We sell science kits to families with children of eight and up, and the range lacks a toy microscope that works straight from the box.
It will be used indoors, on a desk or a window sill, mostly without an adult's help.

1. Volume: 100,000 a year.
2. Three magnifications: the lowest 120 times or less, the highest 500 times or more, and one between. The child changes them without taking anything off, and the view comes back centred by itself.
3. It takes standard glass slides, 75 x 25 x 1 mm. A slide goes in with one hand and stays put when the instrument leans. All three magnifications come sharp on it, and no lens may touch it.
4. Focus can be set from the left or the right and stays when let go. Focusing and changing magnification each take 5 N or less at the fingertips.
5. The specimen is lit from below by a built-in light, and by room light when the cells are flat. The child can choose plain light or any of at least three colours.
6. Power comes from AA cells (IEC R6, at most 14.5 mm across and 50.5 mm long). Brightness changes by no more than two to one between new and half-used cells.
7. The instrument leans back at least 35° for a seated child and holds any angle.
8. Upright, at any focus setting, it fits a space 100 mm wide, 150 mm long and 250 mm high. It weighs no more than 300 g with cells.
9. Upright, it stands on a 15° slope, with or without cells.
10. Parts a child can grip withstand the EN 71-1 tests of 0.34 N m torque and 90 N pull. The specimen table and the controls also take a leaning hand of 50 N, and any part a finger's push of 20 N.
11. The cell compartment opens only with a tool, and any screw stays with its cover, as IEC 62115 asks.

The designer's answer:

**Three powers under 250 mm**

The optics set the height, so I start there. Between the specimen and the eye I take roughly 130 mm once a base, a light and a specimen table are underneath. I split the magnification between a small objective and an eyepiece of about 24 times.

One plano-convex acrylic lens of that power needs a radius of 0.491 x 10.4 = 5.1 mm, which is nearly a hemisphere over a 10 mm zone. Two lenses of 8 mm radius, curved faces inward and 10.5 mm apart at their flanges, give a focal length of 10.4 mm, and 250/10.4 = 24.

For the three steps I consider a draw tube over one objective. Between 120 and 500 times the objective's own power runs from 5 to 20.8, so with a 4 mm focal length the tube must slide (20.8 - 5) x 4 = 63 mm. The specimen needs refocusing by up to 0.6 mm each time, and the child finds each power by feel. A turret with three objectives gives definite steps, so I take that.

The objectives are single biconvex lenses with focal lengths of 3.9, 7.5 and 16.5 mm. Their image distances are about 100.5, 96.5 and 84 mm. Power is (image distance - f)/f x 24, which gives about 595, 285 and 98 times.

The turret is flat, 50.5 mm across, with its axis 9.5 mm in front of the light's axis. All three barrels therefore hang parallel, and a short one must focus while the longest still clears the slide. I set the lens seats 27.9, 23.9 and 11.5 mm below the turret, so all three are sharp at one head height. The longest tip is then about 2 mm above the slide.

A 4 mm ball under a spring of about 3 N drops into one of three dimples with 33° sides. The same spring rocks the turret onto two rests on the plate above, so it has no end float. The ball, rests and post need silicone grease.

**What moves when the child focuses**

Either the table or the head can move. If the table moves, a leaning hand puts 50 N straight into the drive. At a friction of 0.18 the slide would need 50/0.18 = 280 N of clamping to hold it, and a knob of 13 mm radius on a 4 mm pinion would take 50 x 4/13 = 15 N. That is three times the limit, so the table is fixed to the arm and the head moves.

The head carries a 45° dovetail rail that runs in the arm. A stainless gib spring presses one flank with 12 N. The other flank answers with 12 N and the rail's front face with 17 N, so 41 N in all takes up the play and brakes the slide. Even at a friction of 0.1 that holds 4.1 N, more than the whole instrument's 2.5 N, so the head cannot sink.

An acetal pinion of module 1 with 8 teeth drives a rack moulded on the rail, 25 mm a turn. A knob on each end of a 3.5 mm steel shaft serves either hand. A 50 N hand at the knob's outer edge, 18.5 mm outside the bearing, gives 925/4.2 = 220 MPa in the shaft. Cold-drawn C10C yields at about 300, so the drawing must ask for that state.

The head travels 14.7 mm between stops. The lower stop leaves the longest barrel 0.5 mm above a 1 mm slide, and sharp focus lies about 1.7 mm above that stop.

**One drum for lamp and reflector**

Both light sources want the same place under a 7 mm hole. A lamp fixed beside a reflector would put one of them off the axis. I put a white LED on one side of a turning drum and a 24 mm reflector on the other. The drum's trunnions are also the switch. With the lamp up, a spring contact under each trunnion meets a brass strip; with the reflector up it meets bare plastic. The contacts' pressure, about 2 N each, holds the drum at any angle. On a window sill a child could aim a mirror at the sun and look into it, so the reflector is a matt white disc. Its brightness in a room is to be tested.

A five-window wheel under the table offers three colours, a clear window and a 3 mm stop. It stands 2 mm out of the table's front edge for a finger, and a squeezed felt washer keeps it where it is set.

One cell cannot light a white LED that needs 2.85 V. Two give (3.0 - 2.85)/10 ohm = 15 mA. So little voltage across the resistor makes the current sensitive to the cells' state. Three cells and a larger resistor would steady it, but the third needs almost 15 mm more box, where the door's screw and the wire grips stand. I stay with two, so a driver must hold the LED's current whether they stand above or below its 2.85 V. It needs room in the base, must idle on next to nothing while the drum's contacts are open, and must survive reversed cells.

The cells lie in the sole, where their 46 g helps the instrument stand. The door has two hooks and one screw. Its hole is 2.35 mm across and the screw's thread 2.9 mm, with a 2 mm waist between, so the screw stays with the door.

**Leaning back**

The arm turns on an M4 bolt between two lugs of the base. Two flats on its foot meet a saddle, one upright and one at 40°. The bolt draws the lugs against rings on the arm of 7.5 mm mean radius. A rubber washer should keep up about 100 N as the plastic settles. At a friction of 0.3, two faces hold 2 x 0.3 x 100 x 7.5 = 450 N mm. The whole 2.5 N acting 100 mm off the bolt would ask for 250.

**Making 100,000 a year**

That volume pays for hard tools. The shells are injection-moulded ABS, mostly with 1.5 to 2 mm walls and draft. The arm is two halves that meet on the mid-plane, so rail, shaft, table and lamp fork are laid into one half and shut in by the other. The head's mould has two side cores that draw the rail and rack sideways, so the guide stays parallel along its travel.

The slide clips are stamped from 0.3 mm stainless spring strip, with the tip rolled back and the edges tumbled smooth. The eyepiece cap is PP, so its skirt stretches over the snap ring. The lenses are moulded acrylic, each with a flat on its rim that keeps the gate's remains off the bore. The contacts are stamped from spring strip and bent further than they sit, to give their preload. The shaft is headed, with rolled knurls.

Screws, steel washers, bolt, nut, ball, LED, resistor, reflector and cells are bought. One ST2.9 x 9.5 pan-head screw serves sole, arm, table, clips, turret and wheel.

Assembly runs in this order:

- Cement the barrels into the turret and let them dry, then add lenses and aperture rings.
- Cement backplate and tube into the head; add spring, ball, grease, turret and eyepiece.
- Build the lamp drum and close it in its fork with the wired contacts.
- Put clips and filter wheel on the table.
- Lay everything into the left arm half, screw on the right half and press on the knobs.
- Bolt the arm to the base, stake the cell contacts to the sole, screw the sole on, then fit cells and door.

**Against the list**

1. Volume: the processes suit it. Machine and assembly hours for 100,000 a year must still be worked out.
2. Magnification: met, at about 98, 285 and 595 times. Self-centring is to be tested. It depends on the grease; I estimate that above a friction of 0.27 the ball no longer pulls the turret home.
3. Slides: clear at nominal sizes, with 0.5 mm left at the lower stop, against which tolerances and a cover glass are still to be summed. Single acrylic lenses blur, so sharpness must be calculated too. One-handed loading is to be tested. Two clips at about 0.9 N hold a slide that weighs 0.05 N.
4. Forces: to be tested. At a friction of 0.3 the rail takes 41 x 0.3 x 4/13 = 3.8 N at the knob, but at 0.4 it takes 5 N before weight and bearings, so rail and rack are greased, and a dry rail misses. I estimate 2.3 to 3.2 N for the greased turret. Either hand can focus, and the setting holds. At 0.07 mm a degree the knob may be too coarse for the highest power, whose depth of field decides whether it needs gearing down.
5. Light: met with lamp and three colours, to be tested by room light. The highest power will look soft by the matt reflector, which spreads any light as widely as an open sky. It needs a narrower stop in the wheel, of a size not yet settled.
6. Cells: AA size: the 14.6 mm under the raised plus and minus leaves a 14.5 mm cell only 0.1, so the box needs more height or a tolerance sum. Steady brightness missed: I estimate 30 mA on new cells and 3 mA at 2.7 V.
7. Lean: 40°, met. Holding at any angle is to be tested as the plastic settles, also in the heat of a sunny sill.
8. Size and mass: met, at 82 x 128 mm, 223 mm high with the head fully raised, and 250 g.
9. Slope: I estimate 28° without cells; to be tested.
10. Abuse: to be tested. At 0.34 N m the rack sees 340/4 = 85 N. At a tooth's root that is 85 x 2.25/(9 x 2.48²/6) = 21 MPa before the notch's effect, and little is in hand. The knobs have no slip clutch, and need one unless the notched rack and the pinion's teeth prove strong enough by calculation.
11. Compartment: met.

The box still takes a reversed cell, so the sole needs ribs that keep a flat end off each plus contact. Nothing limits how far a clip is lifted, and at 90 N an acetal leaf 1.1 mm thick would see 90 x 20/(6.5 x 1.1²/6) = 1,370 MPa, where acetal bears about 65. Both clips are therefore of half-hard spring steel, which bends before it breaks. Pulled upright, a clip sees 90/((6.5 - 3.3) x 0.3) = 94 MPa beside its screw, where the steel bears about 750. Lifted by more than about 4 mm, it stays bent, so the table needs a stop above it. The clips' hold under that pull and their edges are to be tested. The eyepiece stack has no spring, so some will sit slightly loose or tight until one is added. The moulds of the arm, table and lamp fork have steep shut-offs that will wear and flash, and need replaceable inserts.

The model below doesn't have the LED driver, the narrower light stop, the ribs against reversed cells, the stop above the clips or the eyepiece spring yet, and that holds up its release.

design.py (build123d, millimetres) builds the pieces and their assembly, and ends with product, the parts list, where each made piece names the folder of its shop programs. Part 1 of 2:

FILE: design.py
"""Children's compound microscope: three objectives, rack focus, filter wheel, tilting arm, lamp and reflector."""
from math import acos, copysign, cos, degrees, pi, radians, sin, sqrt, tan

from build123d import *


# Mouldings and fits
WALL, THIN, RIB, ROUND = 2, 1.5, 1.2, 0.6
DRAFT, FINE_DRAFT = 1, 0.6
PLAY, SEAT, CRUSH, KNURL_PRESS = 0.2, 0.1, 0.5, 0.02
VESTIGE, GATE_POCKET_W = 0.5, 7  # the most that a trimmed gate stands proud, and the sole's pockets for two gates
SIDES, CUT = (-1, 1), Mode.SUBTRACT

# Tapping screws ST2.9: a boss for the thread, a cup for the head
SCREW_D, SCREW_HEAD_D = 2.9, 5.5
SCREW, CUP_FLOOR = 9.5, 1.4
PILOT_D, CLEAR_D, BOSS_D, CUP_D, CUP_BORE = 2.35, 3.3, 6.2, 9, 6.2
POST_D, WASHER_T = 5.8, 0.5  # bearing posts of turret and filter wheel

# Base and sole
BASE_H, BASE_DRAFT, BASE_ROUND = 21, 4, 3
NOTCH, NOTCH_R = [(0, -0.5), (8.3, -23), (14, -51.5)], 6
FLANK, TOE_R = [(30, -51.5), (37, -16), (39.5, 18)], 9.5
HAUNCH, TAIL_Y, TAIL_R = (29.5, 69), 74, 14
FLOOR, RIM_W, RIM_H, RIM_WAIST = 1.6, 1.5, 4, 3
LUG_FOOT, LUG_OUT, LUG_FLARE = 14, 24.5, 2.5
LUG_IN, LUG_CROWN, LUG_TOP, ACCESS_D = 11.5, 10.5, 48.5, 10
SOLE_SCREWS = [(side * x, y) for x, y in ((22.5, -38), (17, 60)) for side in SIDES]
SOLE_CUP_H = 10

# Wires: a slot in the saddle that a cell contact passes, and a grip on the sole for each
WIRE_D, WIRE_WINDOW_X, WIRE_SLOT_X, WIRE_SLOT_Y = 1.2, 2, 7.5, 4
WIRE_GRIP_Y, WIRE_GRIP_W, WIRE_GRIP_TOP, WIRE_GRIP_WEB = 47, 4.5, 20, 5

# Tilt pivot: M4 bolt and lock nut
PIVOT_Y, PIVOT_Z, TILT, SADDLE_Y, SADDLE_Z = 39, 37, 40, 13, 25
BOLT_L, BOLT_HOLE_D, NUT_FLATS, NUT_H = 40, 4.2, 7, 5
BOLT_WASHER_D, BOLT_WASHER_T, BUFFER_T, BUFFER_GAP = 9, 0.8, 3, 2.3

# Battery box for two IEC R6 (AA) cells, 14.5 x 50.5 at most
CELL_D, CELL_L, CELL_Y = 14.3, 50.3, 17
BOX_X, BOX_Y, BOX_H, ROOF = 29, 15, 17.6, 1.2
DOOR_X, DOOR_FRONT, DOOR_BACK, DOOR_SCREW_Y = 30, -4.5, 45, 39
DOOR_CUP_H, CAPTIVE_L, CAPTIVE_THREAD, WAIST_D = 4.2, 13, 5.6, 2
SIGN_X, SIGN_L, SIGN_H = 18, 6, 0.2  # plus and minus
HOOK_X, HOOK_W, HOOK_L = 15, 8, 2
CONTACT_T, CONTACT_W, CONTACT_R, CONTACT_BENDS = 0.4, 6, 1.2, (-100, 50)
CONTACT_ROOT, CONTACT_LEAD, BRIDGE_W = 6, 3.5, 4
SOLDER_X, PEG_X, PEG_D, KEEPER_X, WINDOW_X = 8, 12.5, 2, 16, 24
STAKE_D, STAKE_H = 3.8, 0.8

# Stage and slide clips
STAGE_Z, STAGE_X, STAGE_Y, STAGE_H, STAGE_R = 84, 30.5, 35, 9.5, 10
LIGHT_D, GAP_X, GAP_TOP = 7, 11, -2.5
STAGE_RIBS, STAGE_RIB_T, TONGUE_X, TONGUE_END, CLIP_BOSS_DEPTH = (7, 15), 1.8, 7, 58, 6.5
CLIP_X, CLIP_Y, CLIP_W, CLIP_T, CLIP_L = 19, 22.5, 6.5, 0.3, 27.5
CLIP_RISE, CLIP_KNEE, CLIP_LEAD, CLIP_END = 3.5, 6.5, 3, 1
CLIP_R, CLIP_BENDS, CLIP_PIVOT = 1.2, (12, -42, -170), 10  # down to the stage, up again, and rolled back
CLIP_BOSS_D, CLIP_BOSS_H = 8.6, 4.4

# Filter wheel, from the stage's top
WHEEL_Y, WHEEL_D, WHEEL_H, WHEEL_TOP = -15.5, 43, 5, -3
WHEEL_RIBS, WHEEL_RIB_DEPTH = 144, 0.12
WINDOWS, FILTERED = (8, 3, 7, 7, 7), (2, 3, 4)  # clear, stop and three colours
FILTER_D, FILM_T = 9.5, 0.2
FELT_D, FELT_T, WHEEL_HUB = 12, 1.5, 8

# Lamp drum and fork, from the trunnions' axis
LAMP_Z, DRUM_D, DRUM_ROUND = 46, 29.5, 2.5
DRUM_TOP, DRUM_SEAM, DRUM_BOTTOM = 4.5, -3.8, -10
TRUNNION_D, TRUNNION_END, THRUST_D, THRUST_X = 5, 18.7, 7, 15
LED_D, LED_Z, LEAD_X, REFLECTOR_D, REFLECTOR_T = 5, 0.2, 1.27, 24, 1.1
STRIP_W, STRIP_T, STRIP_Z, STRIP_PAD, STRIP_PEG_X = 2, 0.4, -2.3, 4, 8
FORK_IN, FORK_W, FORK_H, FORK_TIP, FORK_PAD = 15.4, 4.8, 4.7, -5.5, 4.5
FORK_WALL, FORK_R = 1.1, 5
STEM_X, STEM_END, STEM_FLANGE = 4.5, 29, 7
BRUSH_T, BRUSH_W, BRUSH_R, BRUSH_BEND = 0.3, 2.3, 1.8, 50  # pivot contact
BRUSH_FOOT, BRUSH_TOE, BRUSH_END, BRUSH_PEG_Y, BRUSH_PEG_D = 5.5, 9, 15.5, 12, 1.5

# Head, from its lower edge
HEAD_Z, HEAD_H, HEAD_R, HEAD_ROUND, SPINE_X = 131, 41.5, 16.2, 4.5, 10.5
FLARE_R, FLARE_H = 22, 3.5
SHOULDER = [(21.6, 4.5, 4), (20.8, 5.3, 4.3), (18.5, 7.2, 4.7), (17, 8.7, 5.2), (16.3, 10.5, 6), (15.9, 13, 8)]  # radius, height in front and behind
LABEL_X, LABEL_TOP, LABEL_BOTTOM = 12, 36.5, 13
SOCKET_DEPTH, LOWER, RAISE = 8, 9.2, 5.5

# Focus slide: a 45 degree dovetail, with a gib spring on its left flank
RAIL_Z, RAIL_L, RAIL_X, RAIL_T, NECK_X = 2.5, 31, 7.5, 2.4, 1.5
DOVETAIL_X, DOVETAIL_Y, DOVETAIL_LIFT = 6.4, 20.4, 0.3  # where each flank bears, and how far the rail can be forced off its seat
GUIDE_X, GUIDE_Y, GUIDE_T, GIB_SEAT_W = 5.7, 19.9, 1.8, 4
GIB_Z, GIB_SPAN, GIB_W, GIB_T, GIB_R = 145, 28, 2.5, 0.5, 3
GIB_CROWN, GIB_LEG, GIB_BEND = 4, 13.5, 5

# Focus drive
KNOB_X, KNOB_Y, KNOB_Z, KNOB_D, KNOB_W = 20, 27, 149.5, 26, 9.5
KNOB_RIBS, KNOB_RIB_DEPTH = 64, 0.25
HUB_D, HUB_L, FIN_H, FIN_TIP, FIN_FOOT = 6.5, 8.5, 4.5, 4.5, 9.5
MODULE, TEETH, SHIFT, BACKLASH, PRESSURE = 1, 8, 0.55, 0.12, radians(20)
RACK_X, RACK_TEETH, RACK_ROOT_R, PINION_D, PINION_W = 4.5, range(-3, 4), 0.4, 10.6, 7.8
SHAFT_D, SHAFT_END_D, SHAFT_CHAMFER, SHAFT_STEP, SHAFT_LEAD_D = 3.5, 3, 0.3, 0.5, 3.9
KNURL_L, COLLAR_D, COLLAR_T = 8.5, 5.5, 1.2

# Arm
ARM_X, ARM_ROUND, CORNER = 11, 2.5, 3.2
FOOT_Y, KNEE_Y, THROAT_Y, BACK_Y, NAPE_Y = 25, 11.5, 36, 59, 41
SHIN_Z, KNEE_Z, HUMP, ARM_RIBS = 58, 68, (68, 108, 120), (65, 98)
CHEEK_D, CHEEK_BORE, LIP = 18, 12, 1.2
ARM_SCREWS = [(32, 161), (33, 136), (51, 112), (46, 55)]
STAGE_SCREWS = [(y, STAGE_Z - STAGE_H / 2) for y in (44, 55)]

# Turret and objectives, from the turret's underside
TURRET_Y, TURRET_D, TURRET_H, TURRET_POSE = -9.5, 50.5, 6.5, -72
GRIPS, GROOVES, GROOVE_STEP, GROOVE_D = 6, 5, 4, 0.9
DETENT_R, DIMPLE_D = 17, 3
DIMPLE_SLOPE, BALL_D, SPRING_D, SPRING_WIRE, SPRING_L = 33, 4, 3.6, 0.4, 8.5
TURRET_GAP, REST_R, REST_W, REST_L, REST_ANGLE = 0.3, 15.4, 2.4, 5, 30  # two rests opposite the ball
BARREL_TIP_D, BARREL_D, BARREL_COLLAR_D, BARREL_COLLAR = 9, 9.5, 11, 11
BARRELS = {"high": 29.5, "middle": 24.5, "low": 13}  # lengths
LENS_R = {"high": 3.5, "middle": 7.1, "low": 16}
LENS_LIP = {"high": 1.6, "middle": 0.6, "low": 1.5}  # all three are sharp on a 1 mm slide with the head 7.5 lower
SPIGOT_D, SPIGOT_L, LENS_SEAT_D = 8, 5, 5
LENS_EDGE, LENS_ZONE, RING_H, RING_BORE, RING_RIBS, RING_RIB_D = 1.2, 3, 3, 1.5, 6, 1

# Body tube and eyepiece
TUBE_D, TOP_Z, CAP_D, CAP_H = 20.8, 217.5, 25, 14
BEAD_D, BEAD_W, BEAD_H, EYE_D = 18.5, 1.6, 0.6, 13
FLUTES, FLUTE_H, FLUTE_D, FLUTE_DEPTH, FLUTE_END_R = 12, 11, 5, 0.5, 1
CAP_DEPTH, BARB, BARB_Z, STOP_D, STOP_GAP = 11, 0.3, 2, 9.5, 3.5
OCULAR_D, OCULAR_ZONE, OCULAR_R, SPACER_H = 17.5, 10, 8, 10.5  # a pair gives 24 times


def lean(length, taper=FINE_DRAFT):
    return abs(length) * tan(radians(taper))


# Sizes that follow from these
CHEEK_X, BOLT_SEAT = LUG_IN + SEAT, LUG_IN + WALL + lean(PIVOT_Z - BASE_H) + SEAT / 2
BASE_GATE, DOOR_GATE, GATE_ROOM = (-FLANK[-1][0], FLANK[-1][1]), (0, DOOR_BACK), VESTIGE + SEAT
CELL_Z, CELL_OFF = FLOOR + (CELL_D + SEAT) / 2, CELL_D / 2 + PLAY
DOOR_SEAT, CUP_ROOM = DOOR_CUP_H - CUP_FLOOR, CUP_D + 2 * (ROUND + PLAY)
DOOR_PILOT_Z, DOOR_BOSS_H = DOOR_SEAT + CAPTIVE_L - CAPTIVE_THREAD, DOOR_SEAT + CAPTIVE_L + ROUND
LEDGE_Z, FORK_MID = STAGE_Z - STAGE_H, FORK_IN + FORK_W / 2
FLARE_Y, SPINE_Y, ARM_FRONT = HEAD_R - FLARE_R, HEAD_R + PLAY, HEAD_R + 2 * PLAY
RAIL_Y, LABEL_R = ARM_FRONT + WALL, HEAD_R - lean(LABEL_BOTTOM - WALL)
GUIDE_LOW, GUIDE_HIGH = HEAD_Z + RAIL_Z - LOWER, HEAD_Z + RAIL_Z + RAIL_L + RAISE
GIB_H = GIB_T + lean((GIB_SPAN - GIB_CROWN) / 2, GIB_BEND)
PITCH_R, PINION_X, SHAFT_X = MODULE * TEETH / 2, PINION_W / 2, KNOB_X + KNOB_W - WALL
FEED = radians(PITCH_R)  # mm a degree: 25 mm a turn
TURRET_Z, BALL_Y, BALL_Z = HEAD_Z - TURRET_GAP - TURRET_H, TURRET_Y + DETENT_R, BALL_D / 2 - TURRET_GAP
SPRING_Z = BALL_Z + sqrt(BALL_D**2 - (SPRING_D - 2 * SPRING_WIRE) ** 2) / 2
BALL_DROP = lean(DIMPLE_D / 2, DIMPLE_SLOPE) - BALL_D / 2 * (1 / cos(radians(DIMPLE_SLOPE)) - 1)
TUBE_Z, CAP_Z = HEAD_Z + HEAD_H - SOCKET_DEPTH, TOP_Z - CAP_H
TUBE_L, CAP_SEAT_D = CAP_Z + CAP_DEPTH - TUBE_Z, TUBE_D + 2 * lean(CAP_Z + BARB_Z - TUBE_Z)
OCULAR_SEAT = TUBE_L - SPACER_H - 2 * LENS_EDGE


# Sketches and features that many pieces share
def outline(*corners, grow=0):
    """A sketch through (x, y) or (x, y, radius) corners."""
    with BuildSketch(mode=Mode.PRIVATE) as sketch:
        Polygon(*[corner[:2] for corner in corners])
        for x, y, radius in (corner for corner in corners if corner[2:] and corner[2]):
            fillet(sketch.vertices().sort_by_distance((x, y))[0], radius)
        if grow:
            offset(amount=grow, kind=Kind.INTERSECTION)
    return sketch.sketch


def rect(x0, x1, y0, y1, radius=0, grow=0):
    return outline((x0, y0, radius), (x1, y0, radius), (x1, y1, radius), (x0, y1, radius), grow=grow)


def bent(start, heading, legs, bends, radius, thickness):
    """The edge view of a strip: straight legs with a bend between each two."""
    with BuildSketch(mode=Mode.PRIVATE) as sketch:
        with BuildLine():
            leg = PolarLine(start, legs[0], heading)
            for angle, length in zip(bends, legs[1:]):
                arc = JernArc(leg @ 1, leg % 1, radius + thickness / 2, angle)
                leg = PolarLine(arc @ 1, length, direction=arc % 1)
        trace(line_width=thickness)
    return sketch.sketch


def prism(sketch, z0, z1, mode=Mode.ADD, taper=DRAFT, edge=0):
    """Extrudes the sketch from z0, narrowing toward z1, where its edge may be rounded."""
    with BuildPart(mode=Mode.PRIVATE) as body:
        extrude(sketch, abs(z1 - z0))
        if taper:
            draft(body.faces().sort_by(Axis.Z)[1:-1], Plane.XY, taper)
        if edge:
            fillet(body.faces().sort_by(Axis.Z)[-1].edges(), edge)
    add(Pos(0, 0, z0) * (body.part if z1 > z0 else body.part.mirror(Plane.XY)), mode=mode)


def boss(d, z0, z1, mode=Mode.ADD, taper=FINE_DRAFT):
    """A boss or cored hole, d across at z0, narrowing toward z1."""
    with Locations(Plane((0, 0, (z0 + z1) / 2), (1, 0, 0), (0, 0, z1 - z0))):
        return Cone(d / 2, d / 2 - lean(z1 - z0, taper), abs(z1 - z0), mode=mode)


def rod(d, z0, z1, mode=Mode.ADD):
    """A straight pin, hole or seat."""
    with Locations((0, 0, (z0 + z1) / 2)):
        return Cylinder(d / 2, abs(z1 - z0), mode=mode)


def turned(*corners, mode=Mode.ADD):
    """Revolves (r, z) corners about Z."""
    add(revolve(Plane.XZ * outline(*corners), Axis.Z, mode=Mode.PRIVATE), mode=mode)


def pillar(d, z0, z1):
    """A boss that stands on the wall at z0, with a rounded root."""
    sunk, foot = z0 - copysign(PLAY, z1 - z0), d / 2 + ROUND
    turned((0, sunk), (foot, sunk), (foot, z0), (d / 2, z0, WALL / 4), (d / 2 - lean(z1 - z0), z1), (0, z1))


def ribbed(d, count, depth, z0, z1):
    """A drum with round grip ribs."""
    root, step = Vector(d / 2 - depth, 0), 360 / count
    with BuildSketch(Plane.XY.offset(z0), mode=Mode.PRIVATE) as sketch:
        with BuildLine():
            for k in range(count):
                SagittaArc(root.rotate(Axis.Z, (k - 0.5) * step), root.rotate(Axis.Z, (k + 0.5) * step), -depth)
        make_face()
    extrude(sketch.sketch, z1 - z0, taper=FINE_DRAFT)


def gate_flat(d, taper=0):
    """A flat on the right of a round piece, which keeps its trimmed gate clear of the bore that it sits in."""
    split(bisect_by=Plane((d / 2 - VESTIGE, 0, 0), z_dir=(1, 0, lean(1, taper))), keep=Keep.BOTTOM)


def disc(d, thickness, bore=0):
    with BuildPart() as piece:
        rod(d, 0, thickness)
        if bore:
            Hole(bore / 2)
    return piece.part


# Base
def horseshoe(grow=0):
    with BuildSketch(mode=Mode.PRIVATE) as plan:
        with BuildLine():
            ThreePointArc(*NOTCH)
            Line(NOTCH[-1], FLANK[0])
            flank = ThreePointArc(*FLANK)
            TangentArc(FLANK[-1], HAUNCH, tangent=flank % 1)
            mirror(about=Plane.YZ)
            ThreePointArc(HAUNCH, (0, TAIL_Y), (-HAUNCH[0], HAUNCH[1]))
        make_face()
        fillet(plan.vertices().sort_by_distance(NOTCH[0])[0], NOTCH_R)
        fillet(plan.vertices().group_by(Axis.Y)[0], TOE_R)
        fillet(plan.vertices().group_by(Axis.Y)[-1], TAIL_R)
        if grow:
            offset(amount=grow)
    return plan.sketch


def lug(inset=0):
    """The right-hand lug, or with an inset the room inside it."""
    foot, top, crown = BASE_H - THIN - inset, LUG_TOP - inset, LUG_CROWN - inset
    inner, outer = LUG_IN + inset, LUG_OUT - inset
    flare = [(outer, foot)] if inset else [(outer + LUG_FLARE, foot), (outer, BASE_H + THIN, 2 * LUG_FLARE)]
    with BuildPart(mode=Mode.PRIVATE) as body:
        side_view = outline((inset - LUG_FOOT, foot), (LUG_FOOT - inset, foot), (crown, top, crown), (-crown, top, crown))
        extrude(Plane.YZ * side_view, 2 * LUG_OUT)
        front_view = outline((inner, foot), *flare, (outer - lean(top - foot, DRAFT), top + 1), (inner + lean(top + 1 - foot), top + 1))
        extrude(Plane.XZ * front_view, 2 * LUG_FOOT, both=True, mode=Mode.INTERSECT)
        if not inset:
            fillet(body.edges().filter_by(lambda edge: edge.center().X > outer - 1 and edge.center().Z > foot + SEAT), THIN)
    return Pos(0, PIVOT_Y) * body.part


def make_base():
    ceiling = BASE_H - WALL
    with BuildPart() as base:
        prism(horseshoe(), FLOOR, BASE_H, taper=BASE_DRAFT, edge=BASE_ROUND)
        prism(horseshoe(-WALL), FLOOR, ceiling, CUT, BASE_DRAFT, BASE_ROUND - WALL)
        for body, mode in ((lug(), Mode.ADD), (lug(WALL), CUT)):
            add([body, body.mirror(Plane.YZ)], mode=mode)
        with Locations((0, PIVOT_Y)):  # the saddle's front and rear walls carry the tilt's stops
            prism(rect(-LUG_IN - 1, LUG_IN + 1, -SADDLE_Y, SADDLE_Y), BASE_H - 1, SADDLE_Z, edge=ROUND)
            prism(rect(-LUG_IN, LUG_IN, WALL - SADDLE_Y, SADDLE_Y - WALL, 1), ceiling, SADDLE_Z - WALL, CUT, edge=ROUND)
            prism(rect(-WIRE_SLOT_X, WIRE_SLOT_X, -WIRE_SLOT_Y, WIRE_SLOT_Y, 1), ceiling, SADDLE_Z, CUT)
        with Locations((SOLDER_X, CELL_Y)):  # headroom for the soldered joints
            prism(rect(-1, 1, -CELL_OFF, CELL_OFF, grow=2 * WALL), ceiling, BASE_H - THIN, CUT, 70)
        with Locations([(LUG_IN + 1, PIVOT_Y + side * (NUT_FLATS / 2 + RIB)) for side in SIDES]):  # ribs that keep the nut from turning
            prism(rect(0, NUT_H, -RIB, RIB), LUG_TOP - WALL, PIVOT_Z - NUT_FLATS, taper=FINE_DRAFT)
        with Locations(Plane.YZ * Pos(PIVOT_Y, PIVOT_Z)):
            rod(BOLT_HOLE_D, -LUG_OUT, LUG_OUT, CUT)
            for side in SIDES:
                rod(ACCESS_D, side * (LUG_OUT - 2 * WALL), side * LUG_OUT, CUT)
        with Locations(SOLE_SCREWS):
            pillar(BOSS_D, ceiling, SOLE_CUP_H)
            boss(PILOT_D, SOLE_CUP_H, BASE_H - THIN, CUT)
        with Locations([(side * KEEPER_X, CELL_Y) for side in SIDES]):  # ribs that keep the contacts down
            prism(rect(-RIB / 2, RIB / 2, -CELL_OFF - WALL, CELL_OFF + WALL), ceiling, BOX_H + CONTACT_T)
    return base.part


def make_rubber_washer():
    """70 Shore A: keeps up about 100 N on the tilt bolt as the plastic settles."""
    return disc(BOLT_WASHER_D, BUFFER_T, BOLT_HOLE_D)


def cell_room(grow=0):
    return rect(-BOX_X, BOX_X, CELL_Y - BOX_Y, CELL_Y + BOX_Y, 1, grow)


def door_plan(grow=0, slide=0):
    return rect(-DOOR_X, DOOR_X, DOOR_FRONT, DOOR_BACK + slide, 3, grow)


def door_slot(width):
    """Room for the door's cup and screw to slide back until its hooks are free."""
    with BuildSketch(mode=Mode.PRIVATE) as slot, Locations((0, DOOR_SCREW_Y + HOOK_L / 2)):
        SlotCenterToCenter(HOOK_L, width, rotation=90)
    return slot.sketch

def make_sole(staked=True):
    """Its four pegs are heat-staked over the contacts."""
    tag, pocket = BOX_H + CONTACT_T, GATE_POCKET_W / 2
    with BuildPart() as sole:
        prism(horseshoe(RIM_W), RIM_WAIST, 0, taper=BASE_DRAFT, edge=RIB)
        prism(horseshoe(RIM_W), RIM_WAIST, RIM_H, taper=BASE_DRAFT, edge=ROUND)
        prism(horseshoe(PLAY), RIM_H, FLOOR, CUT)
        prism(horseshoe(PLAY) & Pos(BASE_GATE) * rect(-WALL, WALL, -pocket, pocket, ROUND), RIM_H, FLOOR - GATE_ROOM, CUT)  # under the base's gate
        prism(door_plan(WALL + PLAY, HOOK_L), FLOOR, 2 * FLOOR)
        prism(cell_room(THIN), 2 * FLOOR, BOX_H, edge=1)
        with Locations([(side * SOLDER_X, WIRE_GRIP_Y) for side in SIDES]):  # each wire is pressed into a slit, which takes any pull
            prism(rect(-WIRE_GRIP_W / 2, WIRE_GRIP_W / 2, 0, THIN), FLOOR, WIRE_GRIP_TOP, taper=FINE_DRAFT)
            prism(rect(-THIN / 2, THIN / 2, 1, WIRE_GRIP_WEB), FLOOR, BOX_H - THIN, taper=FINE_DRAFT)
            prism(rect(-WIRE_D / 2, WIRE_D / 2, -1, WALL, grow=-SEAT), WIRE_GRIP_TOP, BOX_H, CUT, 0)
        prism(cell_room(), FLOOR, BOX_H - ROOF, CUT)
        prism(door_plan(PLAY, HOOK_L), 0, FLOOR, CUT)
        with Locations(DOOR_GATE):  # takes the door's gate as the door slides back
            prism(rect(-pocket, pocket, 0, HOOK_L + PLAY + GATE_ROOM, ROUND / 2), 0, FLOOR, CUT)
        with Locations([(side * HOOK_X, DOOR_FRONT) for side in SIDES]):
            prism(rect(-HOOK_W / 2, HOOK_W / 2, -HOOK_L, 2 * HOOK_L, grow=2 * PLAY), 2 * FLOOR, FLOOR, CUT)
        with Locations([(0, CELL_Y + side * CELL_OFF) for side in SIDES]), PolarLocations(0, 2):
            prism(rect(WINDOW_X, BOX_X - 1, -CONTACT_W / 2, CONTACT_W / 2, grow=PLAY), BOX_H - ROOF, BOX_H, CUT)
            with Locations((PEG_X, 0)):
                d = STAKE_D if staked else PEG_D
                rod(PEG_D, BOX_H, tag)
                rod(d, tag, tag + STAKE_H * (STAKE_D / d) ** 2)
        with Locations((0, CELL_Y)), PolarLocations(0, 2):  # a minus and a plus over each cell
            with Locations(Pos(-SIGN_X, CELL_OFF), Pos(SIGN_X, CELL_OFF), Pos(SIGN_X, CELL_OFF) * Rot(0, 0, 90)):
                prism(rect(-SIGN_L / 2, SIGN_L / 2, -RIB / 2, RIB / 2), BOX_H - ROOF, BOX_H - ROOF - SIGN_H, taper=0)
        prism(door_slot(CUP_ROOM + 2 * THIN), 2 * FLOOR, DOOR_CUP_H + THIN)
        prism(door_slot(CLEAR_D + 2 * FLOOR), DOOR_CUP_H + THIN, DOOR_PILOT_Z + THIN)
        prism(door_slot(CUP_ROOM), FLOOR, DOOR_CUP_H, CUT)
        prism(door_slot(CLEAR_D + PLAY), DOOR_CUP_H, DOOR_PILOT_Z, CUT)  # takes the screw's thread once it is undone
        with Locations((0, DOOR_SCREW_Y)):
            boss(BOSS_D, DOOR_PILOT_Z + THIN, DOOR_BOSS_H)
            boss(PILOT_D, DOOR_PILOT_Z, DOOR_BOSS_H, CUT)
        with Locations(SOLE_SCREWS):
            pillar(CUP_D, FLOOR, SOLE_CUP_H)
            boss(CUP_BORE, 0, SOLE_CUP_H - CUP_FLOOR, CUT)
            rod(CLEAR_D, 0, SOLE_CUP_H, CUT)
    return sole.part


def make_battery_door():
    with BuildPart() as door:
        prism(door_plan(), FLOOR, 0)
        with Locations([(side * HOOK_X, DOOR_FRONT) for side in SIDES]):
            prism(rect(-HOOK_W / 2, HOOK_W / 2, -HOOK_L, HOOK_L, 0.5), FLOOR, FLOOR + RIB)
        with Locations((0, DOOR_SCREW_Y)):
            pillar(CUP_D, FLOOR, DOOR_CUP_H)
            boss(CUP_BORE, 0, DOOR_SEAT, CUT)
            rod(PILOT_D, DOOR_SEAT, DOOR_CUP_H, CUT)  # narrower than the thread behind it: the screw stays with the door, as IEC 62115 asks
    return door.part


def contact_legs():
    """Foot, spring leg and lead-in of a cell contact whose crest meets the middle of the cell's end."""
    r, slant = CONTACT_R + CONTACT_T / 2, radians(-CONTACT_BENDS[0] - 90)
    leg = (BOX_H + CONTACT_T / 2 - CELL_Z - r * (1 + 2 * sin(slant))) / cos(slant)
    foot = (CELL_L + CONTACT_T) / 2 + leg * sin(slant) + r * (1 - 2 * cos(slant)) - CONTACT_ROOT
    return foot, leg, CONTACT_LEAD


def make_cell_contact():
    with BuildPart() as contact:
        edge_view = bent((CONTACT_ROOT, CONTACT_T / 2), 0, contact_legs(), CONTACT_BENDS, CONTACT_R, CONTACT_T)
        extrude(Plane.XZ * edge_view, CONTACT_W / 2, both=True)
        with Locations((PEG_X, 0)):
            rod(PEG_D + PLAY, 0, CONTACT_T, CUT)
    return contact.part


def make_cell_bridge():
    leaf = make_cell_contact()
    with BuildPart() as bridge:
        extrude(rect(CONTACT_ROOT, CONTACT_ROOT + BRIDGE_W, -CELL_OFF, CELL_OFF), CONTACT_T)
        with Locations([(0, side * CELL_OFF) for side in SIDES]):
            add(leaf)
    return bridge.part


# Arm: X and Y are the side view's y and z, and the seam lies at Z = 0
def arm_side(grow=0):
    """The side view. The foot's two flats meet the saddle when upright and when fully tilted."""
    foot_r, chin, top = PIVOT_Z - SADDLE_Z, GUIDE_LOW - WALL, GUIDE_HIGH + WALL
    heel = PIVOT_Y + lean(foot_r, TILT / 2)
    return outline((FOOT_Y, SADDLE_Z, CORNER), (heel, SADDLE_Z, foot_r), (BACK_Y, SADDLE_Z + lean(BACK_Y - heel, TILT), 8), HUMP, (NAPE_Y, top, 20),
                   (ARM_FRONT, top, CORNER), (ARM_FRONT, chin, CORNER), (THROAT_Y, chin, 14), (THROAT_Y, LEDGE_Z, ROUND),
                   (KNEE_Y, LEDGE_Z, CORNER), (KNEE_Y, KNEE_Z, 5), (FOOT_Y, SHIN_Z, 8), grow=grow)


def arm_windows():
    """Each opening in the seam, with its half width: rail, stage tongue, fork stem, wires."""
    return [(rect(ARM_FRONT - 1, RAIL_Y + 1, GUIDE_LOW + THIN, GUIDE_HIGH - THIN), NECK_X + DOVETAIL_LIFT),
            (rect(THROAT_Y - 1, THROAT_Y + WALL + 1, LEDGE_Z, STAGE_Z + PLAY, grow=SEAT), TONGUE_X + SEAT),
            (rect(FOOT_Y - 1, FOOT_Y + WALL + 1, LAMP_Z - FORK_H, LAMP_Z + FORK_H, grow=SEAT), STEM_X),
            (rect(PIVOT_Y - 3, PIVOT_Y + 10, SADDLE_Z - 1, SADDLE_Z + 7.5), WIRE_WINDOW_X)]


def dovetail(gap=0):
    """The rail's wedge from above, as far back as the gib spring's edge. A gap sets its left flank further out."""
    reach = (GIB_H + GIB_W / 2) / sqrt(2) + PLAY
    right = [(DOVETAIL_X - way * reach, DOVETAIL_Y + way * reach) for way in SIDES]
    return outline(*right, *[(-x - gap * sqrt(2), y) for x, y in right[::-1]])


def guide(side):
    """On the right a rib for the rail's flank. On the left two seats for the gib spring, and a short rib beyond each of its ends."""
    root, low, high = side * (ARM_X - WALL + PLAY), GUIDE_LOW - 1, GUIDE_HIGH + 1
    end = GIB_CROWN / 2 + GIB_LEG + ROUND
    with BuildPart(mode=Mode.PRIVATE) as ribs:
        if side > 0:
            prism(rect(GUIDE_Y, GUIDE_Y + GUIDE_T, low, high), root, GUIDE_X)
        else:
            with Locations([(0, GIB_Z + way * (GIB_SPAN - THIN) / 2) for way in SIDES]):
                prism(rect(GUIDE_Y, GUIDE_Y + GIB_SEAT_W, -THIN / 2, THIN / 2), root, -GUIDE_X + 2 * PLAY)
            with Locations(Plane.ZX):
                prism(dovetail(GIB_H), low, high, CUT, 0)
            for z0, z1 in ((low, GIB_Z - end), (GIB_Z + end, high)):
                prism(rect(GUIDE_Y, GUIDE_Y + GUIDE_T, z0, z1), root, -GUIDE_X - 2 * PLAY)
        with Locations(Plane.ZX):
            prism(dovetail(DOVETAIL_LIFT), low, high, CUT, 0)
    return ribs.part


def arm_half(side):
    """The shell, ribs and bearings that both halves have."""
    inside = side * (ARM_X - WALL)
    with BuildPart(mode=Mode.PRIVATE) as room:
        prism(arm_side(-WALL), 0, inside, edge=ROUND)
        for z in ARM_RIBS:
            prism(rect(0, 2 * BACK_Y, z - RIB / 2, z + RIB / 2), inside, side * 2 * WALL, CUT)
    with BuildPart(mode=Mode.PRIVATE) as half:
        prism(arm_side(), 0, side * ARM_X, edge=ARM_ROUND)
        add(room.part, mode=CUT)
        add(guide(side))
        if side < 0:  # stepped seam
            extrude(arm_side(-WALL / 2 - SEAT) - arm_side(-WALL), LIP)
        else:
            extrude(arm_side(-WALL / 2), LIP + PLAY, mode=CUT)
        with Locations((PIVOT_Y, PIVOT_Z)):
            rod(CHEEK_D, inside, side * CHEEK_X)
            rod(CHEEK_BORE, side * ARM_X, side * CHEEK_X, CUT)
            pillar(BOLT_HOLE_D + 2 * WALL, inside, 0)  # the two bosses meet and carry the bolt's pull
            boss(BOLT_HOLE_D + 3 * PLAY, 0, inside, CUT)
            rod(BOLT_HOLE_D, inside, side * CHEEK_X, CUT)
        with Locations((KNOB_Y, KNOB_Z)):
            pillar(BOSS_D, inside, PINION_X + PLAY if side > 0 else -PINION_X - COLLAR_T - SEAT)
            boss(SHAFT_D + PLAY + 2 * lean(ARM_X), 0, side * ARM_X, CUT)
        for window, depth in arm_windows():
            for way in SIDES:
                prism(window, 0, way * depth, CUT)
    return half.part


def make_arm_left():
    with BuildPart() as arm:
        add(arm_half(-1))
        with Locations(ARM_SCREWS):
            pillar(BOSS_D, WALL - ARM_X, 0)
            boss(PILOT_D, 0, THIN - ARM_X, CUT)
    return arm.part


def make_arm_right():
    with BuildPart() as arm:
        add(arm_half(1))
        for places, face in ((ARM_SCREWS, 0), (STAGE_SCREWS, TONGUE_X)):
            with Locations(places):
                pillar(CUP_D, ARM_X - WALL, face)
                boss(CUP_BORE, ARM_X, face + CUP_FLOOR, CUT)
                rod(CLEAR_D, face, face + CUP_FLOOR, CUT)
    return arm.part


def make_gib_spring():
    """Its crown lies at Z = 0. It presses with 12 N, which seats the dovetail and is the only brake of the focus."""
    with BuildPart() as spring:
        extrude(Plane.XZ * bent((0, GIB_T / 2), 0, (GIB_CROWN / 2, GIB_LEG), [GIB_BEND], GIB_R, GIB_T), GIB_W / 2, both=True)
        mirror(about=Plane.YZ)
    return spring.part


# Stage: its top lies at Z = 0
def stage_plan(grow=0):
    return rect(-STAGE_X, STAGE_X, -STAGE_Y, STAGE_Y, STAGE_R, grow)


def make_stage():
    slot, tongue = CLIP_W / 2 + SEAT, TONGUE_X - SEAT
    webs = [STAGE_Y, *[y + side * BOSS_D / 2 for y, _ in STAGE_SCREWS for side in SIDES]]
    with BuildPart() as stage:
        prism(stage_plan(), -STAGE_H, 0, edge=THIN)
        prism(stage_plan(-WALL), -STAGE_H, GAP_TOP, CUT, edge=ROUND)
        for y in STAGE_RIBS:
            prism(rect(1 - STAGE_X, STAGE_X - 1, y, y + THIN), -1, -STAGE_H, taper=FINE_DRAFT)
        with GridLocations(tongue - WALL / 2, 0, 3, 1):  # these rest on the arm's knee
            prism(rect(-STAGE_RIB_T / 2, STAGE_RIB_T / 2, STAGE_RIBS[0] + 1, STAGE_Y - 1), -1, -STAGE_H, taper=FINE_DRAFT)
        prism(rect(-tongue, tongue, STAGE_Y - 1, TONGUE_END), -STAGE_H, 0, taper=FINE_DRAFT)
        for y0, y1 in zip(webs[::2], webs[1::2]):
            prism(rect(-tongue / 2, tongue / 2, y0, y1, WALL), -STAGE_H, -WALL, CUT, FINE_DRAFT)
        with Locations([Plane.YZ * Pos(y, z - STAGE_Z) for y, z in STAGE_SCREWS]):
            rod(SCREW_HEAD_D, 0, TONGUE_X)
            boss(PILOT_D, TONGUE_X, -TONGUE_X, CUT)
        prism(rect(-GAP_X, GAP_X, -STAGE_Y - 1, WHEEL_Y), -STAGE_H, GAP_TOP, CUT)
        with Locations((0, WHEEL_Y)):
            boss(WHEEL_D + 4 * PLAY, -STAGE_H, GAP_TOP, CUT)
            rod(FELT_D + 4 * PLAY, GAP_TOP, -WALL, CUT)
            boss(POST_D, -WALL, WHEEL_TOP - WHEEL_HUB)
            boss(PILOT_D, WHEEL_TOP - WHEEL_HUB, -CUP_FLOOR, CUT)
        rod(LIGHT_D, GAP_TOP, 0, CUT)
        with Locations([(side * CLIP_X, CLIP_Y) for side in SIDES]):
            boss(CLIP_BOSS_D, 0, CLIP_BOSS_H)
            prism(rect(-slot, slot, -CLIP_BOSS_D, 0), CLIP_RISE, CLIP_BOSS_H, CUT, 0)
            rod(2 * slot, CLIP_RISE, CLIP_BOSS_H, CUT)
            pillar(BOSS_D, GAP_TOP, -CLIP_BOSS_DEPTH)
            boss(PILOT_D, CLIP_RISE, -STAGE_H, CUT)
    return stage.part


def clip_legs():
    """Flat under the screw, slope down to the stage, lead-in for a 75 x 25 x 1 slide, and rolled end."""
    slope = radians(CLIP_BENDS[0])
    drop = CLIP_RISE - (2 * CLIP_R + CLIP_T) * (1 - cos(slope))
    return CLIP_W + CLIP_KNEE, drop / sin(slope), CLIP_LEAD, CLIP_END


def make_slide_clip():
    """Half-hard strip, tumbled smooth. It rests on the stage, and presses a slide with 0.9 N."""
    with BuildPart() as clip:
        extrude(Plane.YZ * bent((CLIP_W, CLIP_T / 2), 180, clip_legs(), CLIP_BENDS, CLIP_R, CLIP_T), CLIP_W, both=True)
        with BuildSketch():
            add(rect(-CLIP_W / 2, CLIP_W / 2, -CLIP_L, 0))
            Circle(CLIP_W / 2)
        extrude(amount=2 * CLIP_RISE, both=True, mode=Mode.INTERSECT)
        rod(CLEAR_D, 0, CLIP_T, CUT)
    return clip.part


def window_places():
    return PolarLocations(-WHEEL_Y, len(WINDOWS), -90).local_locations


def make_filter_wheel():
    with BuildPart() as wheel:
        ribbed(WHEEL_D, WHEEL_RIBS, WHEEL_RIB_DEPTH, -WHEEL_H, 0)
        boss(WHEEL_D - 2 * THIN, -WHEEL_H, -WALL, CUT)
        pillar(POST_D + 2 * WALL, -WALL, -WHEEL_HUB)
        boss(POST_D + PLAY, 0, -WHEEL_HUB, CUT)
        for k, place in enumerate(window_places()):
            with Locations(place):
                rod(WINDOWS[k], -WALL, 0, CUT)
                if k in FILTERED:
                    rod(FILTER_D + 2 * PLAY, -FILM_T - SEAT, 0, CUT)
    return wheel.part


def make_filter():
    return disc(FILTER_D, FILM_T)


def make_felt_washer():
    return disc(FELT_D, FELT_T, POST_D + PLAY)


# Lamp: the trunnions lie on X
def fork_plan(inset=0):
    inner, back, width, stem = FORK_IN + inset, FOOT_Y - inset, FORK_W - 2 * inset, STEM_X - inset
    tips = [(x, FORK_TIP + inset, width / 2 - SEAT) for x in (inner, inner + width)]
    right = [(inner, back - width, FORK_R + inset), *tips, (inner + width, back, FORK_R + inset + width), (stem, back, 0), (stem, STEM_END + inset, 0)]
    return outline(*right, *[(-x, y, radius) for x, y, radius in right[::-1]])


def fork_channel():
    """A channel for the wires, with a bearing and a seat for the pivot contact in each prong."""
    with BuildPart(mode=Mode.PRIVATE) as fork:
        with BuildSketch(mode=Mode.PRIVATE) as plan:
            add(fork_plan())
            add(rect(-STEM_FLANGE, STEM_FLANGE, FOOT_Y + WALL + PLAY, STEM_END))
            with PolarLocations(0, 2):
                add(rect(THRUST_X + SEAT, FORK_MID, -FORK_PAD, FORK_PAD))
        prism(plan.sketch, 0, -FORK_H)
        prism(fork_plan(FORK_WALL), 0, FORK_WALL - FORK_H, CUT)
        with Locations(Plane.YZ):
            rod(TRUNNION_D + PLAY + SEAT, -FORK_MID, FORK_MID, CUT)
        with Locations([(side * FORK_MID, BRUSH_PEG_Y) for side in SIDES]):
            boss(FORK_W - THIN, FORK_WALL - FORK_H, -BRUSH_T / 2)
    return fork.part


def make_fork_half():
    """The lower half: a peg holds each contact while the drum is laid in."""
    r = (BRUSH_PEG_D - PLAY) / 2
    with BuildPart() as fork:
        add(fork_channel())
        with Locations([(side * FORK_MID, BRUSH_PEG_Y) for side in SIDES]):
            turned((0, -BRUSH_T), (r, -BRUSH_T), (r, WALL, 0.4), (0, WALL))
    return fork.part


def make_fork_cover():
    with BuildPart() as cover:
        add(fork_channel())
        with Locations([(side * FORK_MID, BRUSH_PEG_Y) for side in SIDES]):
            rod(BRUSH_PEG_D, -WALL - 1, 0, CUT)
    return cover.part


def brush_legs():
    """Foot, slope and toe of a pivot contact whose toe lies under the lamp strip."""
    bend = radians(BRUSH_BEND)
    drop = BRUSH_T / 2 - STRIP_Z - (2 * BRUSH_R + BRUSH_T) * (1 - cos(bend))
    return BRUSH_FOOT, drop / sin(bend), BRUSH_TOE


def make_pivot_contact():
    """Presses its trunnion up with about 2 N, which also holds the drum at any angle."""
    with BuildPart() as brush:
        extrude(Plane.XZ * bent((0, 0), 0, brush_legs(), (-BRUSH_BEND, BRUSH_BEND), BRUSH_R, BRUSH_T), BRUSH_W / 2, both=True)
        with Locations((BRUSH_END - BRUSH_PEG_Y, 0)):
            Hole(BRUSH_PEG_D / 2)
    return brush.part

def make_lamp_drum():
    r, ceiling, strip_top = DRUM_D / 2, DRUM_TOP - THIN, STRIP_Z + STRIP_T
    with BuildPart() as drum:
        turned((0, DRUM_SEAM), (r - lean(DRUM_SEAM), DRUM_SEAM), (r, 0), (r - lean(DRUM_TOP), DRUM_TOP, DRUM_ROUND), (0, DRUM_TOP))
        with Locations(Plane.YZ):
            rod(TRUNNION_D, -TRUNNION_END, TRUNNION_END)
            rod(THRUST_D, -THRUST_X, THRUST_X)
        turned((0, DRUM_SEAM), (r - THIN, DRUM_SEAM), (r - THIN - SEAT, ceiling, DRUM_ROUND - THIN), (0, ceiling), mode=CUT)
        prism(rect(-DRUM_D, DRUM_D, -STRIP_PAD / 2, STRIP_PAD / 2), DRUM_SEAM, strip_top, CUT)  # flats for the strips
        prism(rect(THIN - TRUNNION_END, TRUNNION_END - THIN, -RIB / 2, RIB / 2), strip_top, 1, CUT)
        boss(LED_D + 2 * THIN, ceiling, LED_Z + 1)  # seat for the flange of a 5 mm LED
        rod(LED_D + PLAY, LED_Z, DRUM_TOP, CUT)
        with PolarLocations(STRIP_PEG_X, 2):
            pillar(PEG_D + 1, ceiling, strip_top)
            rod(PEG_D, strip_top, strip_top - 3)
    return drum.part

def make_lamp_cover():
    r, floor = DRUM_D / 2 - lean(DRUM_SEAM), DRUM_BOTTOM + 2 * THIN
    recess = REFLECTOR_D / 2 + 0.5
    with BuildPart() as cover:
        with BuildSketch(Plane.XY.offset(DRUM_SEAM)):  # tongues that close the drum's notches under the strips
            Circle(r)
            Circle(r - THIN, mode=CUT)
            Rectangle(DRUM_D, STRIP_PAD - PLAY, mode=Mode.INTERSECT)
        extrude(amount=STRIP_Z - DRUM_SEAM)
        turned((0, floor), (r - THIN - SEAT, floor, ROUND), (r - THIN, DRUM_SEAM), (r, DRUM_SEAM), (r - SEAT, DRUM_BOTTOM, 1),
               (recess + SEAT, DRUM_BOTTOM), (recess, floor - THIN), (0, floor - THIN))
        with PolarLocations(STRIP_PEG_X, 2):
            pillar(PEG_D + 2 * RIB, floor, STRIP_Z)
            rod(PEG_D + PLAY, floor, STRIP_Z, CUT)
        prism(rect(-RIB / 2, RIB / 2, -LED_D / 2, LED_D / 2), floor, LED_Z - SEAT, taper=FINE_DRAFT)  # backs the LED, between its leads
    return cover.part


def strip_corners():
    """A slot for the LED's lead, a pad round the peg, and a tongue along the trunnion."""
    upper = [(LEAD_X + 0.3, 0.3), (LEAD_X - 0.4, 0.3), (LEAD_X - 0.4, STRIP_PAD / 2), (STRIP_PEG_X + 3, STRIP_PAD / 2),
             (STRIP_PEG_X + 4, STRIP_W / 2), (TRUNNION_END, STRIP_W / 2)]
    return [(x, side * y, STRIP_T / 2) for side in SIDES for x, y in upper[::-side]]


def make_lamp_strip():
    with BuildPart() as strip:
        extrude(outline(*strip_corners()), STRIP_T)
        with Locations((STRIP_PEG_X, 0)):
            Hole((PEG_D + PLAY) / 2)
    return strip.part


# Head
def ring_section(radius, front, back, rear=HEAD_R):
    """A section that is a circle from above, touches y = rear, and slopes from the front down to the back."""
    slope = Vector(0, 2 * radius, back - front)
    plane = Plane((0, rear - radius, (front + back) / 2), slope, Vector(1, 0, 0).cross(slope))
    return Face(Wire(Edge.make_ellipse(slope.length / 2, radius, plane)))


def spine(grow=0):
    corner = SPINE_Y - lean(SPINE_X, DRAFT)
    return outline((-SPINE_X, 0), (SPINE_X, 0), (SPINE_X, corner), (0, SPINE_Y), (-SPINE_X, corner), grow=grow)


def rack():
    """The side view of the teeth, with a gap in front of the pinion."""
    pitch_y, pitch = KNOB_Y - PITCH_R - SHIFT * MODULE, pi * MODULE
    flanks = [(pitch_y + h * MODULE, KNOB_Z - HEAD_Z + (k + 0.5) * pitch + way * (pitch / 4 - h * MODULE * tan(PRESSURE)), RACK_ROOT_R * (h < 0))
              for k in RACK_TEETH for way, h in ((-1, -1.25), (-1, 1), (1, 1), (1, -1.25))]
    return outline((RAIL_Y + 1, flanks[0][1]), *flanks, (RAIL_Y + 1, flanks[-1][1]))


def make_head():
    bore, ceiling, socket = HEAD_R - WALL, HEAD_H - WALL - 0.8, HEAD_H - SOCKET_DEPTH
    rim, mouth = FLARE_R - lean(FLARE_H), FLARE_R - WALL - 0.5
    top = RAIL_Z + RAIL_L
    with BuildPart(mode=Mode.PRIVATE) as rail:
        with Locations(Plane.YZ):
            for side in SIDES:
                prism(outline((RAIL_Y, RAIL_Z, RIB), (RAIL_Y + RAIL_T, RAIL_Z), (RAIL_Y + RAIL_T, top), (RAIL_Y, top, RIB)), 0, side * RAIL_X)
        extrude(dovetail(), HEAD_H, mode=Mode.INTERSECT)
    with BuildPart() as head:
        loft([ring_section(rim, FLARE_H, FLARE_H, FLARE_Y + rim), *[ring_section(*row, FLARE_Y + rim - SEAT) for row in SHOULDER]])
        with Locations((0, FLARE_Y)):
            boss(2 * FLARE_R, 0, FLARE_H)
        with Locations(Rot(0, 0, 90)):
            turned((0, WALL), (HEAD_R, WALL), (HEAD_R - lean(HEAD_H - WALL), HEAD_H, HEAD_ROUND), (0, HEAD_H))
        prism(spine(), 0, HEAD_H, taper=FINE_DRAFT)
        turned((0, 0), (bore, 0), (bore - lean(ceiling), ceiling, 1), (0, ceiling), mode=CUT)
        loft([ring_section(mouth, WALL, WALL, FLARE_Y + mouth), ring_section(bore - 1, 8.5, 3.5, bore - 1)], mode=CUT)
        prism(spine(-WALL), 0, ceiling, CUT, FINE_DRAFT)
        with Locations((0, FLARE_Y)):
            rod(2 * (FLARE_R - THIN), 0, WALL, CUT)  # seat of the backplate
        boss(TUBE_D + 2 * THIN, ceiling, socket - THIN)
        boss(TUBE_D + SEAT + 2 * lean(SOCKET_DEPTH), HEAD_H, socket, CUT)
        boss(TUBE_D + 1, HEAD_H, HEAD_H - 1, CUT, 45)
        rod(TUBE_D - 2 * RIB, socket - THIN, socket, CUT)
        add(rail.part)  # rail and rack are greased
        with Locations(Plane.YZ):
            prism(rect(HEAD_R - 1, RAIL_Y + 1, RAIL_Z + WALL, top - WALL), -NECK_X, NECK_X, taper=0)
            for side in SIDES:
                prism(rack(), 0, side * RACK_X, taper=FINE_DRAFT)
    return head.part


def make_label():
    """Wrapped round Z, with its lowest point at Z = 0."""
    with BuildPart() as shield:
        rod(2 * LABEL_R + FILM_T, -1, LABEL_TOP - LABEL_BOTTOM)
        with BuildSketch(Plane.XZ), Locations((0, LABEL_TOP)):
            SlotOverall(2 * LABEL_TOP, 2 * LABEL_X, rotation=90)
        extrude(amount=FLARE_R, mode=Mode.INTERSECT)
    with BuildPart() as label:
        thicken(shield.faces().sort_by(Axis.Y)[0], FILM_T / 2, both=True)
    return label.part


def make_backplate():
    r, pocket = FLARE_R - THIN - SEAT, SPRING_Z + SPRING_L
    with BuildPart() as plate:
        with BuildSketch():
            with Locations((0, FLARE_Y)):
                Circle(r)
            add(spine(-WALL - SEAT))  # keys it in the head
        extrude(amount=WALL)
        gate_flat(2 * r)
        rod(LIGHT_D - 1, 0, WALL, CUT)
        with Locations((0, TURRET_Y)):
            boss(POST_D, 0, TURRET_Z - HEAD_Z)
            pillar(POST_D, WALL, WALL + THIN)
            boss(PILOT_D, TURRET_Z - HEAD_Z, WALL + THIN, CUT)
            # The detent spring rocks the turret over its washer against these rests, so that it lies square and has no end float
            with PolarLocations(REST_R, 2, -90 - REST_ANGLE, 2 * REST_ANGLE, endpoint=True):
                prism(rect(-REST_W / 2, REST_W / 2, -REST_L / 2, REST_L / 2, 1), 0, -TURRET_GAP, edge=PLAY)
        with Locations((0, BALL_Y)):
            pillar(BALL_D + 2 * THIN, WALL, pocket + THIN)
            boss(BALL_D + SEAT, 0, pocket, CUT)
    return plate.part


def make_turret():
    """Its bore and the track of ball and rests carry silicone grease, so that the ball pulls it home"""
    r, ceiling = TURRET_D / 2, TURRET_H - WALL
    with BuildPart() as turret:
        turned((0, ceiling), (r - WALL - SEAT, ceiling, ROUND), (r - WALL, 0), (r, 0), (r - SEAT, TURRET_H, 1), (0, TURRET_H))
        boss(BARREL_COLLAR_D, ceiling, 0)
        with PolarLocations(-TURRET_Y, len(BARRELS)):
            boss(BARREL_COLLAR_D, ceiling, 0)
            boss(SPIGOT_D + SEAT, 0, TURRET_H, CUT)
        boss(POST_D + SEAT, TURRET_H, 0, CUT)
        with PolarLocations(DETENT_R, len(BARRELS)):
            boss(DIMPLE_D, TURRET_H, TURRET_H - BALL_DROP - SEAT, CUT, 90 - DIMPLE_SLOPE)
        with PolarLocations(0, GRIPS), PolarLocations(r, GROOVES, -GROOVE_STEP * (GROOVES // 2), GROOVE_STEP * GROOVES):
            boss(GROOVE_D, TURRET_H, 0.5, CUT)
    return turret.part


def barrel(power):
    tip = -BARRELS[power]
    seat, eye, collar = tip + LENS_LIP[power], LENS_ZONE / 2 + SEAT, BARREL_COLLAR_D / 2
    with BuildPart() as piece:
        turned((eye, tip), (BARREL_TIP_D / 2, tip, ROUND), (BARREL_D / 2, -BARREL_COLLAR), (collar - PLAY, -BARREL_COLLAR), (collar, 0),
               (SPIGOT_D / 2, 0), (SPIGOT_D / 2 - lean(SPIGOT_L), SPIGOT_L, 0.3),
               (LENS_SEAT_D / 2 + lean(SPIGOT_L - seat), SPIGOT_L), (LENS_SEAT_D / 2, seat), (eye, seat))
    return piece.part


def lens(d, zone, radius, both):
    """A flat flange with a spherical face on top, or on both sides."""
    with BuildPart() as piece:
        with Locations((0, 0, LENS_EDGE - sqrt(radius**2 - zone**2 / 4))):
            Sphere(radius)
        split(bisect_by=Plane.XY.offset(LENS_EDGE))
        if both:
            mirror(about=Plane.XY.offset(LENS_EDGE / 2))
        rod(d, 0, LENS_EDGE)
        gate_flat(d)
    return piece.part


def objective_lens(power):
    return lens(LENS_SEAT_D - SEAT, LENS_ZONE, LENS_R[power], True)


def make_high_barrel():
    return barrel("high")


def make_middle_barrel():
    return barrel("middle")


def make_low_barrel():
    return barrel("low")


def make_high_lens():
    return objective_lens("high")


def make_middle_lens():
    return objective_lens("middle")


def make_low_lens():
    return objective_lens("low")


def make_aperture_ring():
    """Soft, so that its ribs give as it is pressed in behind the lens."""
    bore, eye = LENS_SEAT_D / 2 + lean(LENS_EDGE + RING_H), LENS_ZONE / 2
    r = bore - SEAT / 2
    with BuildPart() as ring:
        turned((eye, 0), (r - lean(RING_H), 0, 0.3), (r, RING_H), (eye - PLAY, RING_H), (RING_BORE / 2, 1), (RING_BORE / 2, 0.5))
        with PolarLocations(bore + (CRUSH - RING_RIB_D) / 2, RING_RIBS):
            boss(RING_RIB_D, RING_H, 0.5)
    return ring.part


def snap_ring(z):
    """The ring on the tube and its groove in the cap: a steep flank holds, a flat one leads in."""
    r = CAP_SEAT_D / 2
    return (r, z - BARB), (r + BARB, z), (r, z + 5 * BARB)


def make_body_tube():
    seat, stop = (OCULAR_D + PLAY + SEAT) / 2, OCULAR_SEAT - STOP_GAP
    bore = TUBE_D / 2 - THIN
    with BuildPart() as tube:
        turned((bore, 0), (TUBE_D / 2, 0, 0.4), *snap_ring(TUBE_L - CAP_DEPTH + BARB_Z), (CAP_SEAT_D / 2 - lean(CAP_DEPTH, DRAFT), TUBE_L),
               (seat + lean(TUBE_L - OCULAR_SEAT), TUBE_L), (seat, OCULAR_SEAT), (seat - 0.8, OCULAR_SEAT), (seat - 1, stop),
               (STOP_D / 2, stop), (STOP_D / 2, stop - THIN), (bore - lean(stop), stop - THIN, ROUND))
    return tube.part


def make_eyepiece_lens():
    return lens(OCULAR_D, OCULAR_ZONE, OCULAR_R, False)


def make_lens_spacer():
    with BuildPart() as spacer:
        boss(OCULAR_D, 0, SPACER_H)
        boss(OCULAR_D - 2 * THIN, 0, SPACER_H, CUT)
        gate_flat(OCULAR_D, FINE_DRAFT)
    return spacer.part


def make_eyepiece_cap():
    r, seat, bead, shoulder = CAP_D / 2, CAP_SEAT_D / 2, BEAD_D / 2, CAP_H - BEAD_H
    with BuildPart() as cap:
        turned(*snap_ring(BARB_Z)[::-1], (seat + SEAT, 0), (r - lean(FLUTE_H), 0), (r, FLUTE_H), (r - SEAT, shoulder - 0.5, 1.5),
               (bead + BEAD_W, shoulder), (bead + BEAD_W - PLAY, CAP_H, BEAD_H), (bead + PLAY, CAP_H, BEAD_H), (bead, shoulder),
               (EYE_D / 2, CAP_H - 1.4, 0.8), (EYE_D / 2, CAP_DEPTH), (seat - lean(CAP_DEPTH), CAP_DEPTH))
        with PolarLocations(r + FLUTE_D / 2 - FLUTE_DEPTH, FLUTES):
            turned((0, 0), (FLUTE_D / 2, 0), (FLUTE_D / 2 - lean(FLUTE_H), FLUTE_H - PLAY, FLUTE_END_R), (0, FLUTE_H - PLAY), mode=CUT)
    return cap.part


# Focus drive: the shaft lies on Z
def make_pinion():
    base, root, tip = PITCH_R * cos(PRESSURE), PITCH_R + (SHIFT - 1.25) * MODULE, PINION_D / 2
    half = (MODULE * (pi / 2 + 2 * SHIFT * tan(PRESSURE)) - BACKLASH) / (2 * PITCH_R) + tan(PRESSURE) - PRESSURE
    rolls = [acos(base / tip) * k / 4 for k in range(5)]
    flank = [Vector(base / cos(a), 0).rotate(Axis.Z, degrees(half - tan(a) + a)) for a in rolls]
    with BuildSketch() as tooth:
        with BuildLine():
            Polyline((0, 0), (root / 2, flank[0].Y), flank[0])
            Spline(flank)
            Line(flank[-1], (flank[-1].X, 0))
            mirror(about=Plane.XZ)
        make_face()
    with BuildPart() as pinion:
        with BuildSketch(Plane.XY.offset(PINION_X)):
            Circle(root)
            with PolarLocations(0, TEETH):
                add(tooth.sketch)
            fillet(vertices().filter_by(lambda v: abs(Vector(v).length - root) < 0.01), 0.3 * MODULE)
        extrude(amount=-PINION_W)
        Hole((SHAFT_D - KNURL_PRESS) / 2)
        for side in SIDES:
            boss(SHAFT_LEAD_D, side * PINION_X, side * (PINION_X - 1), CUT, 30)
    return pinion.part
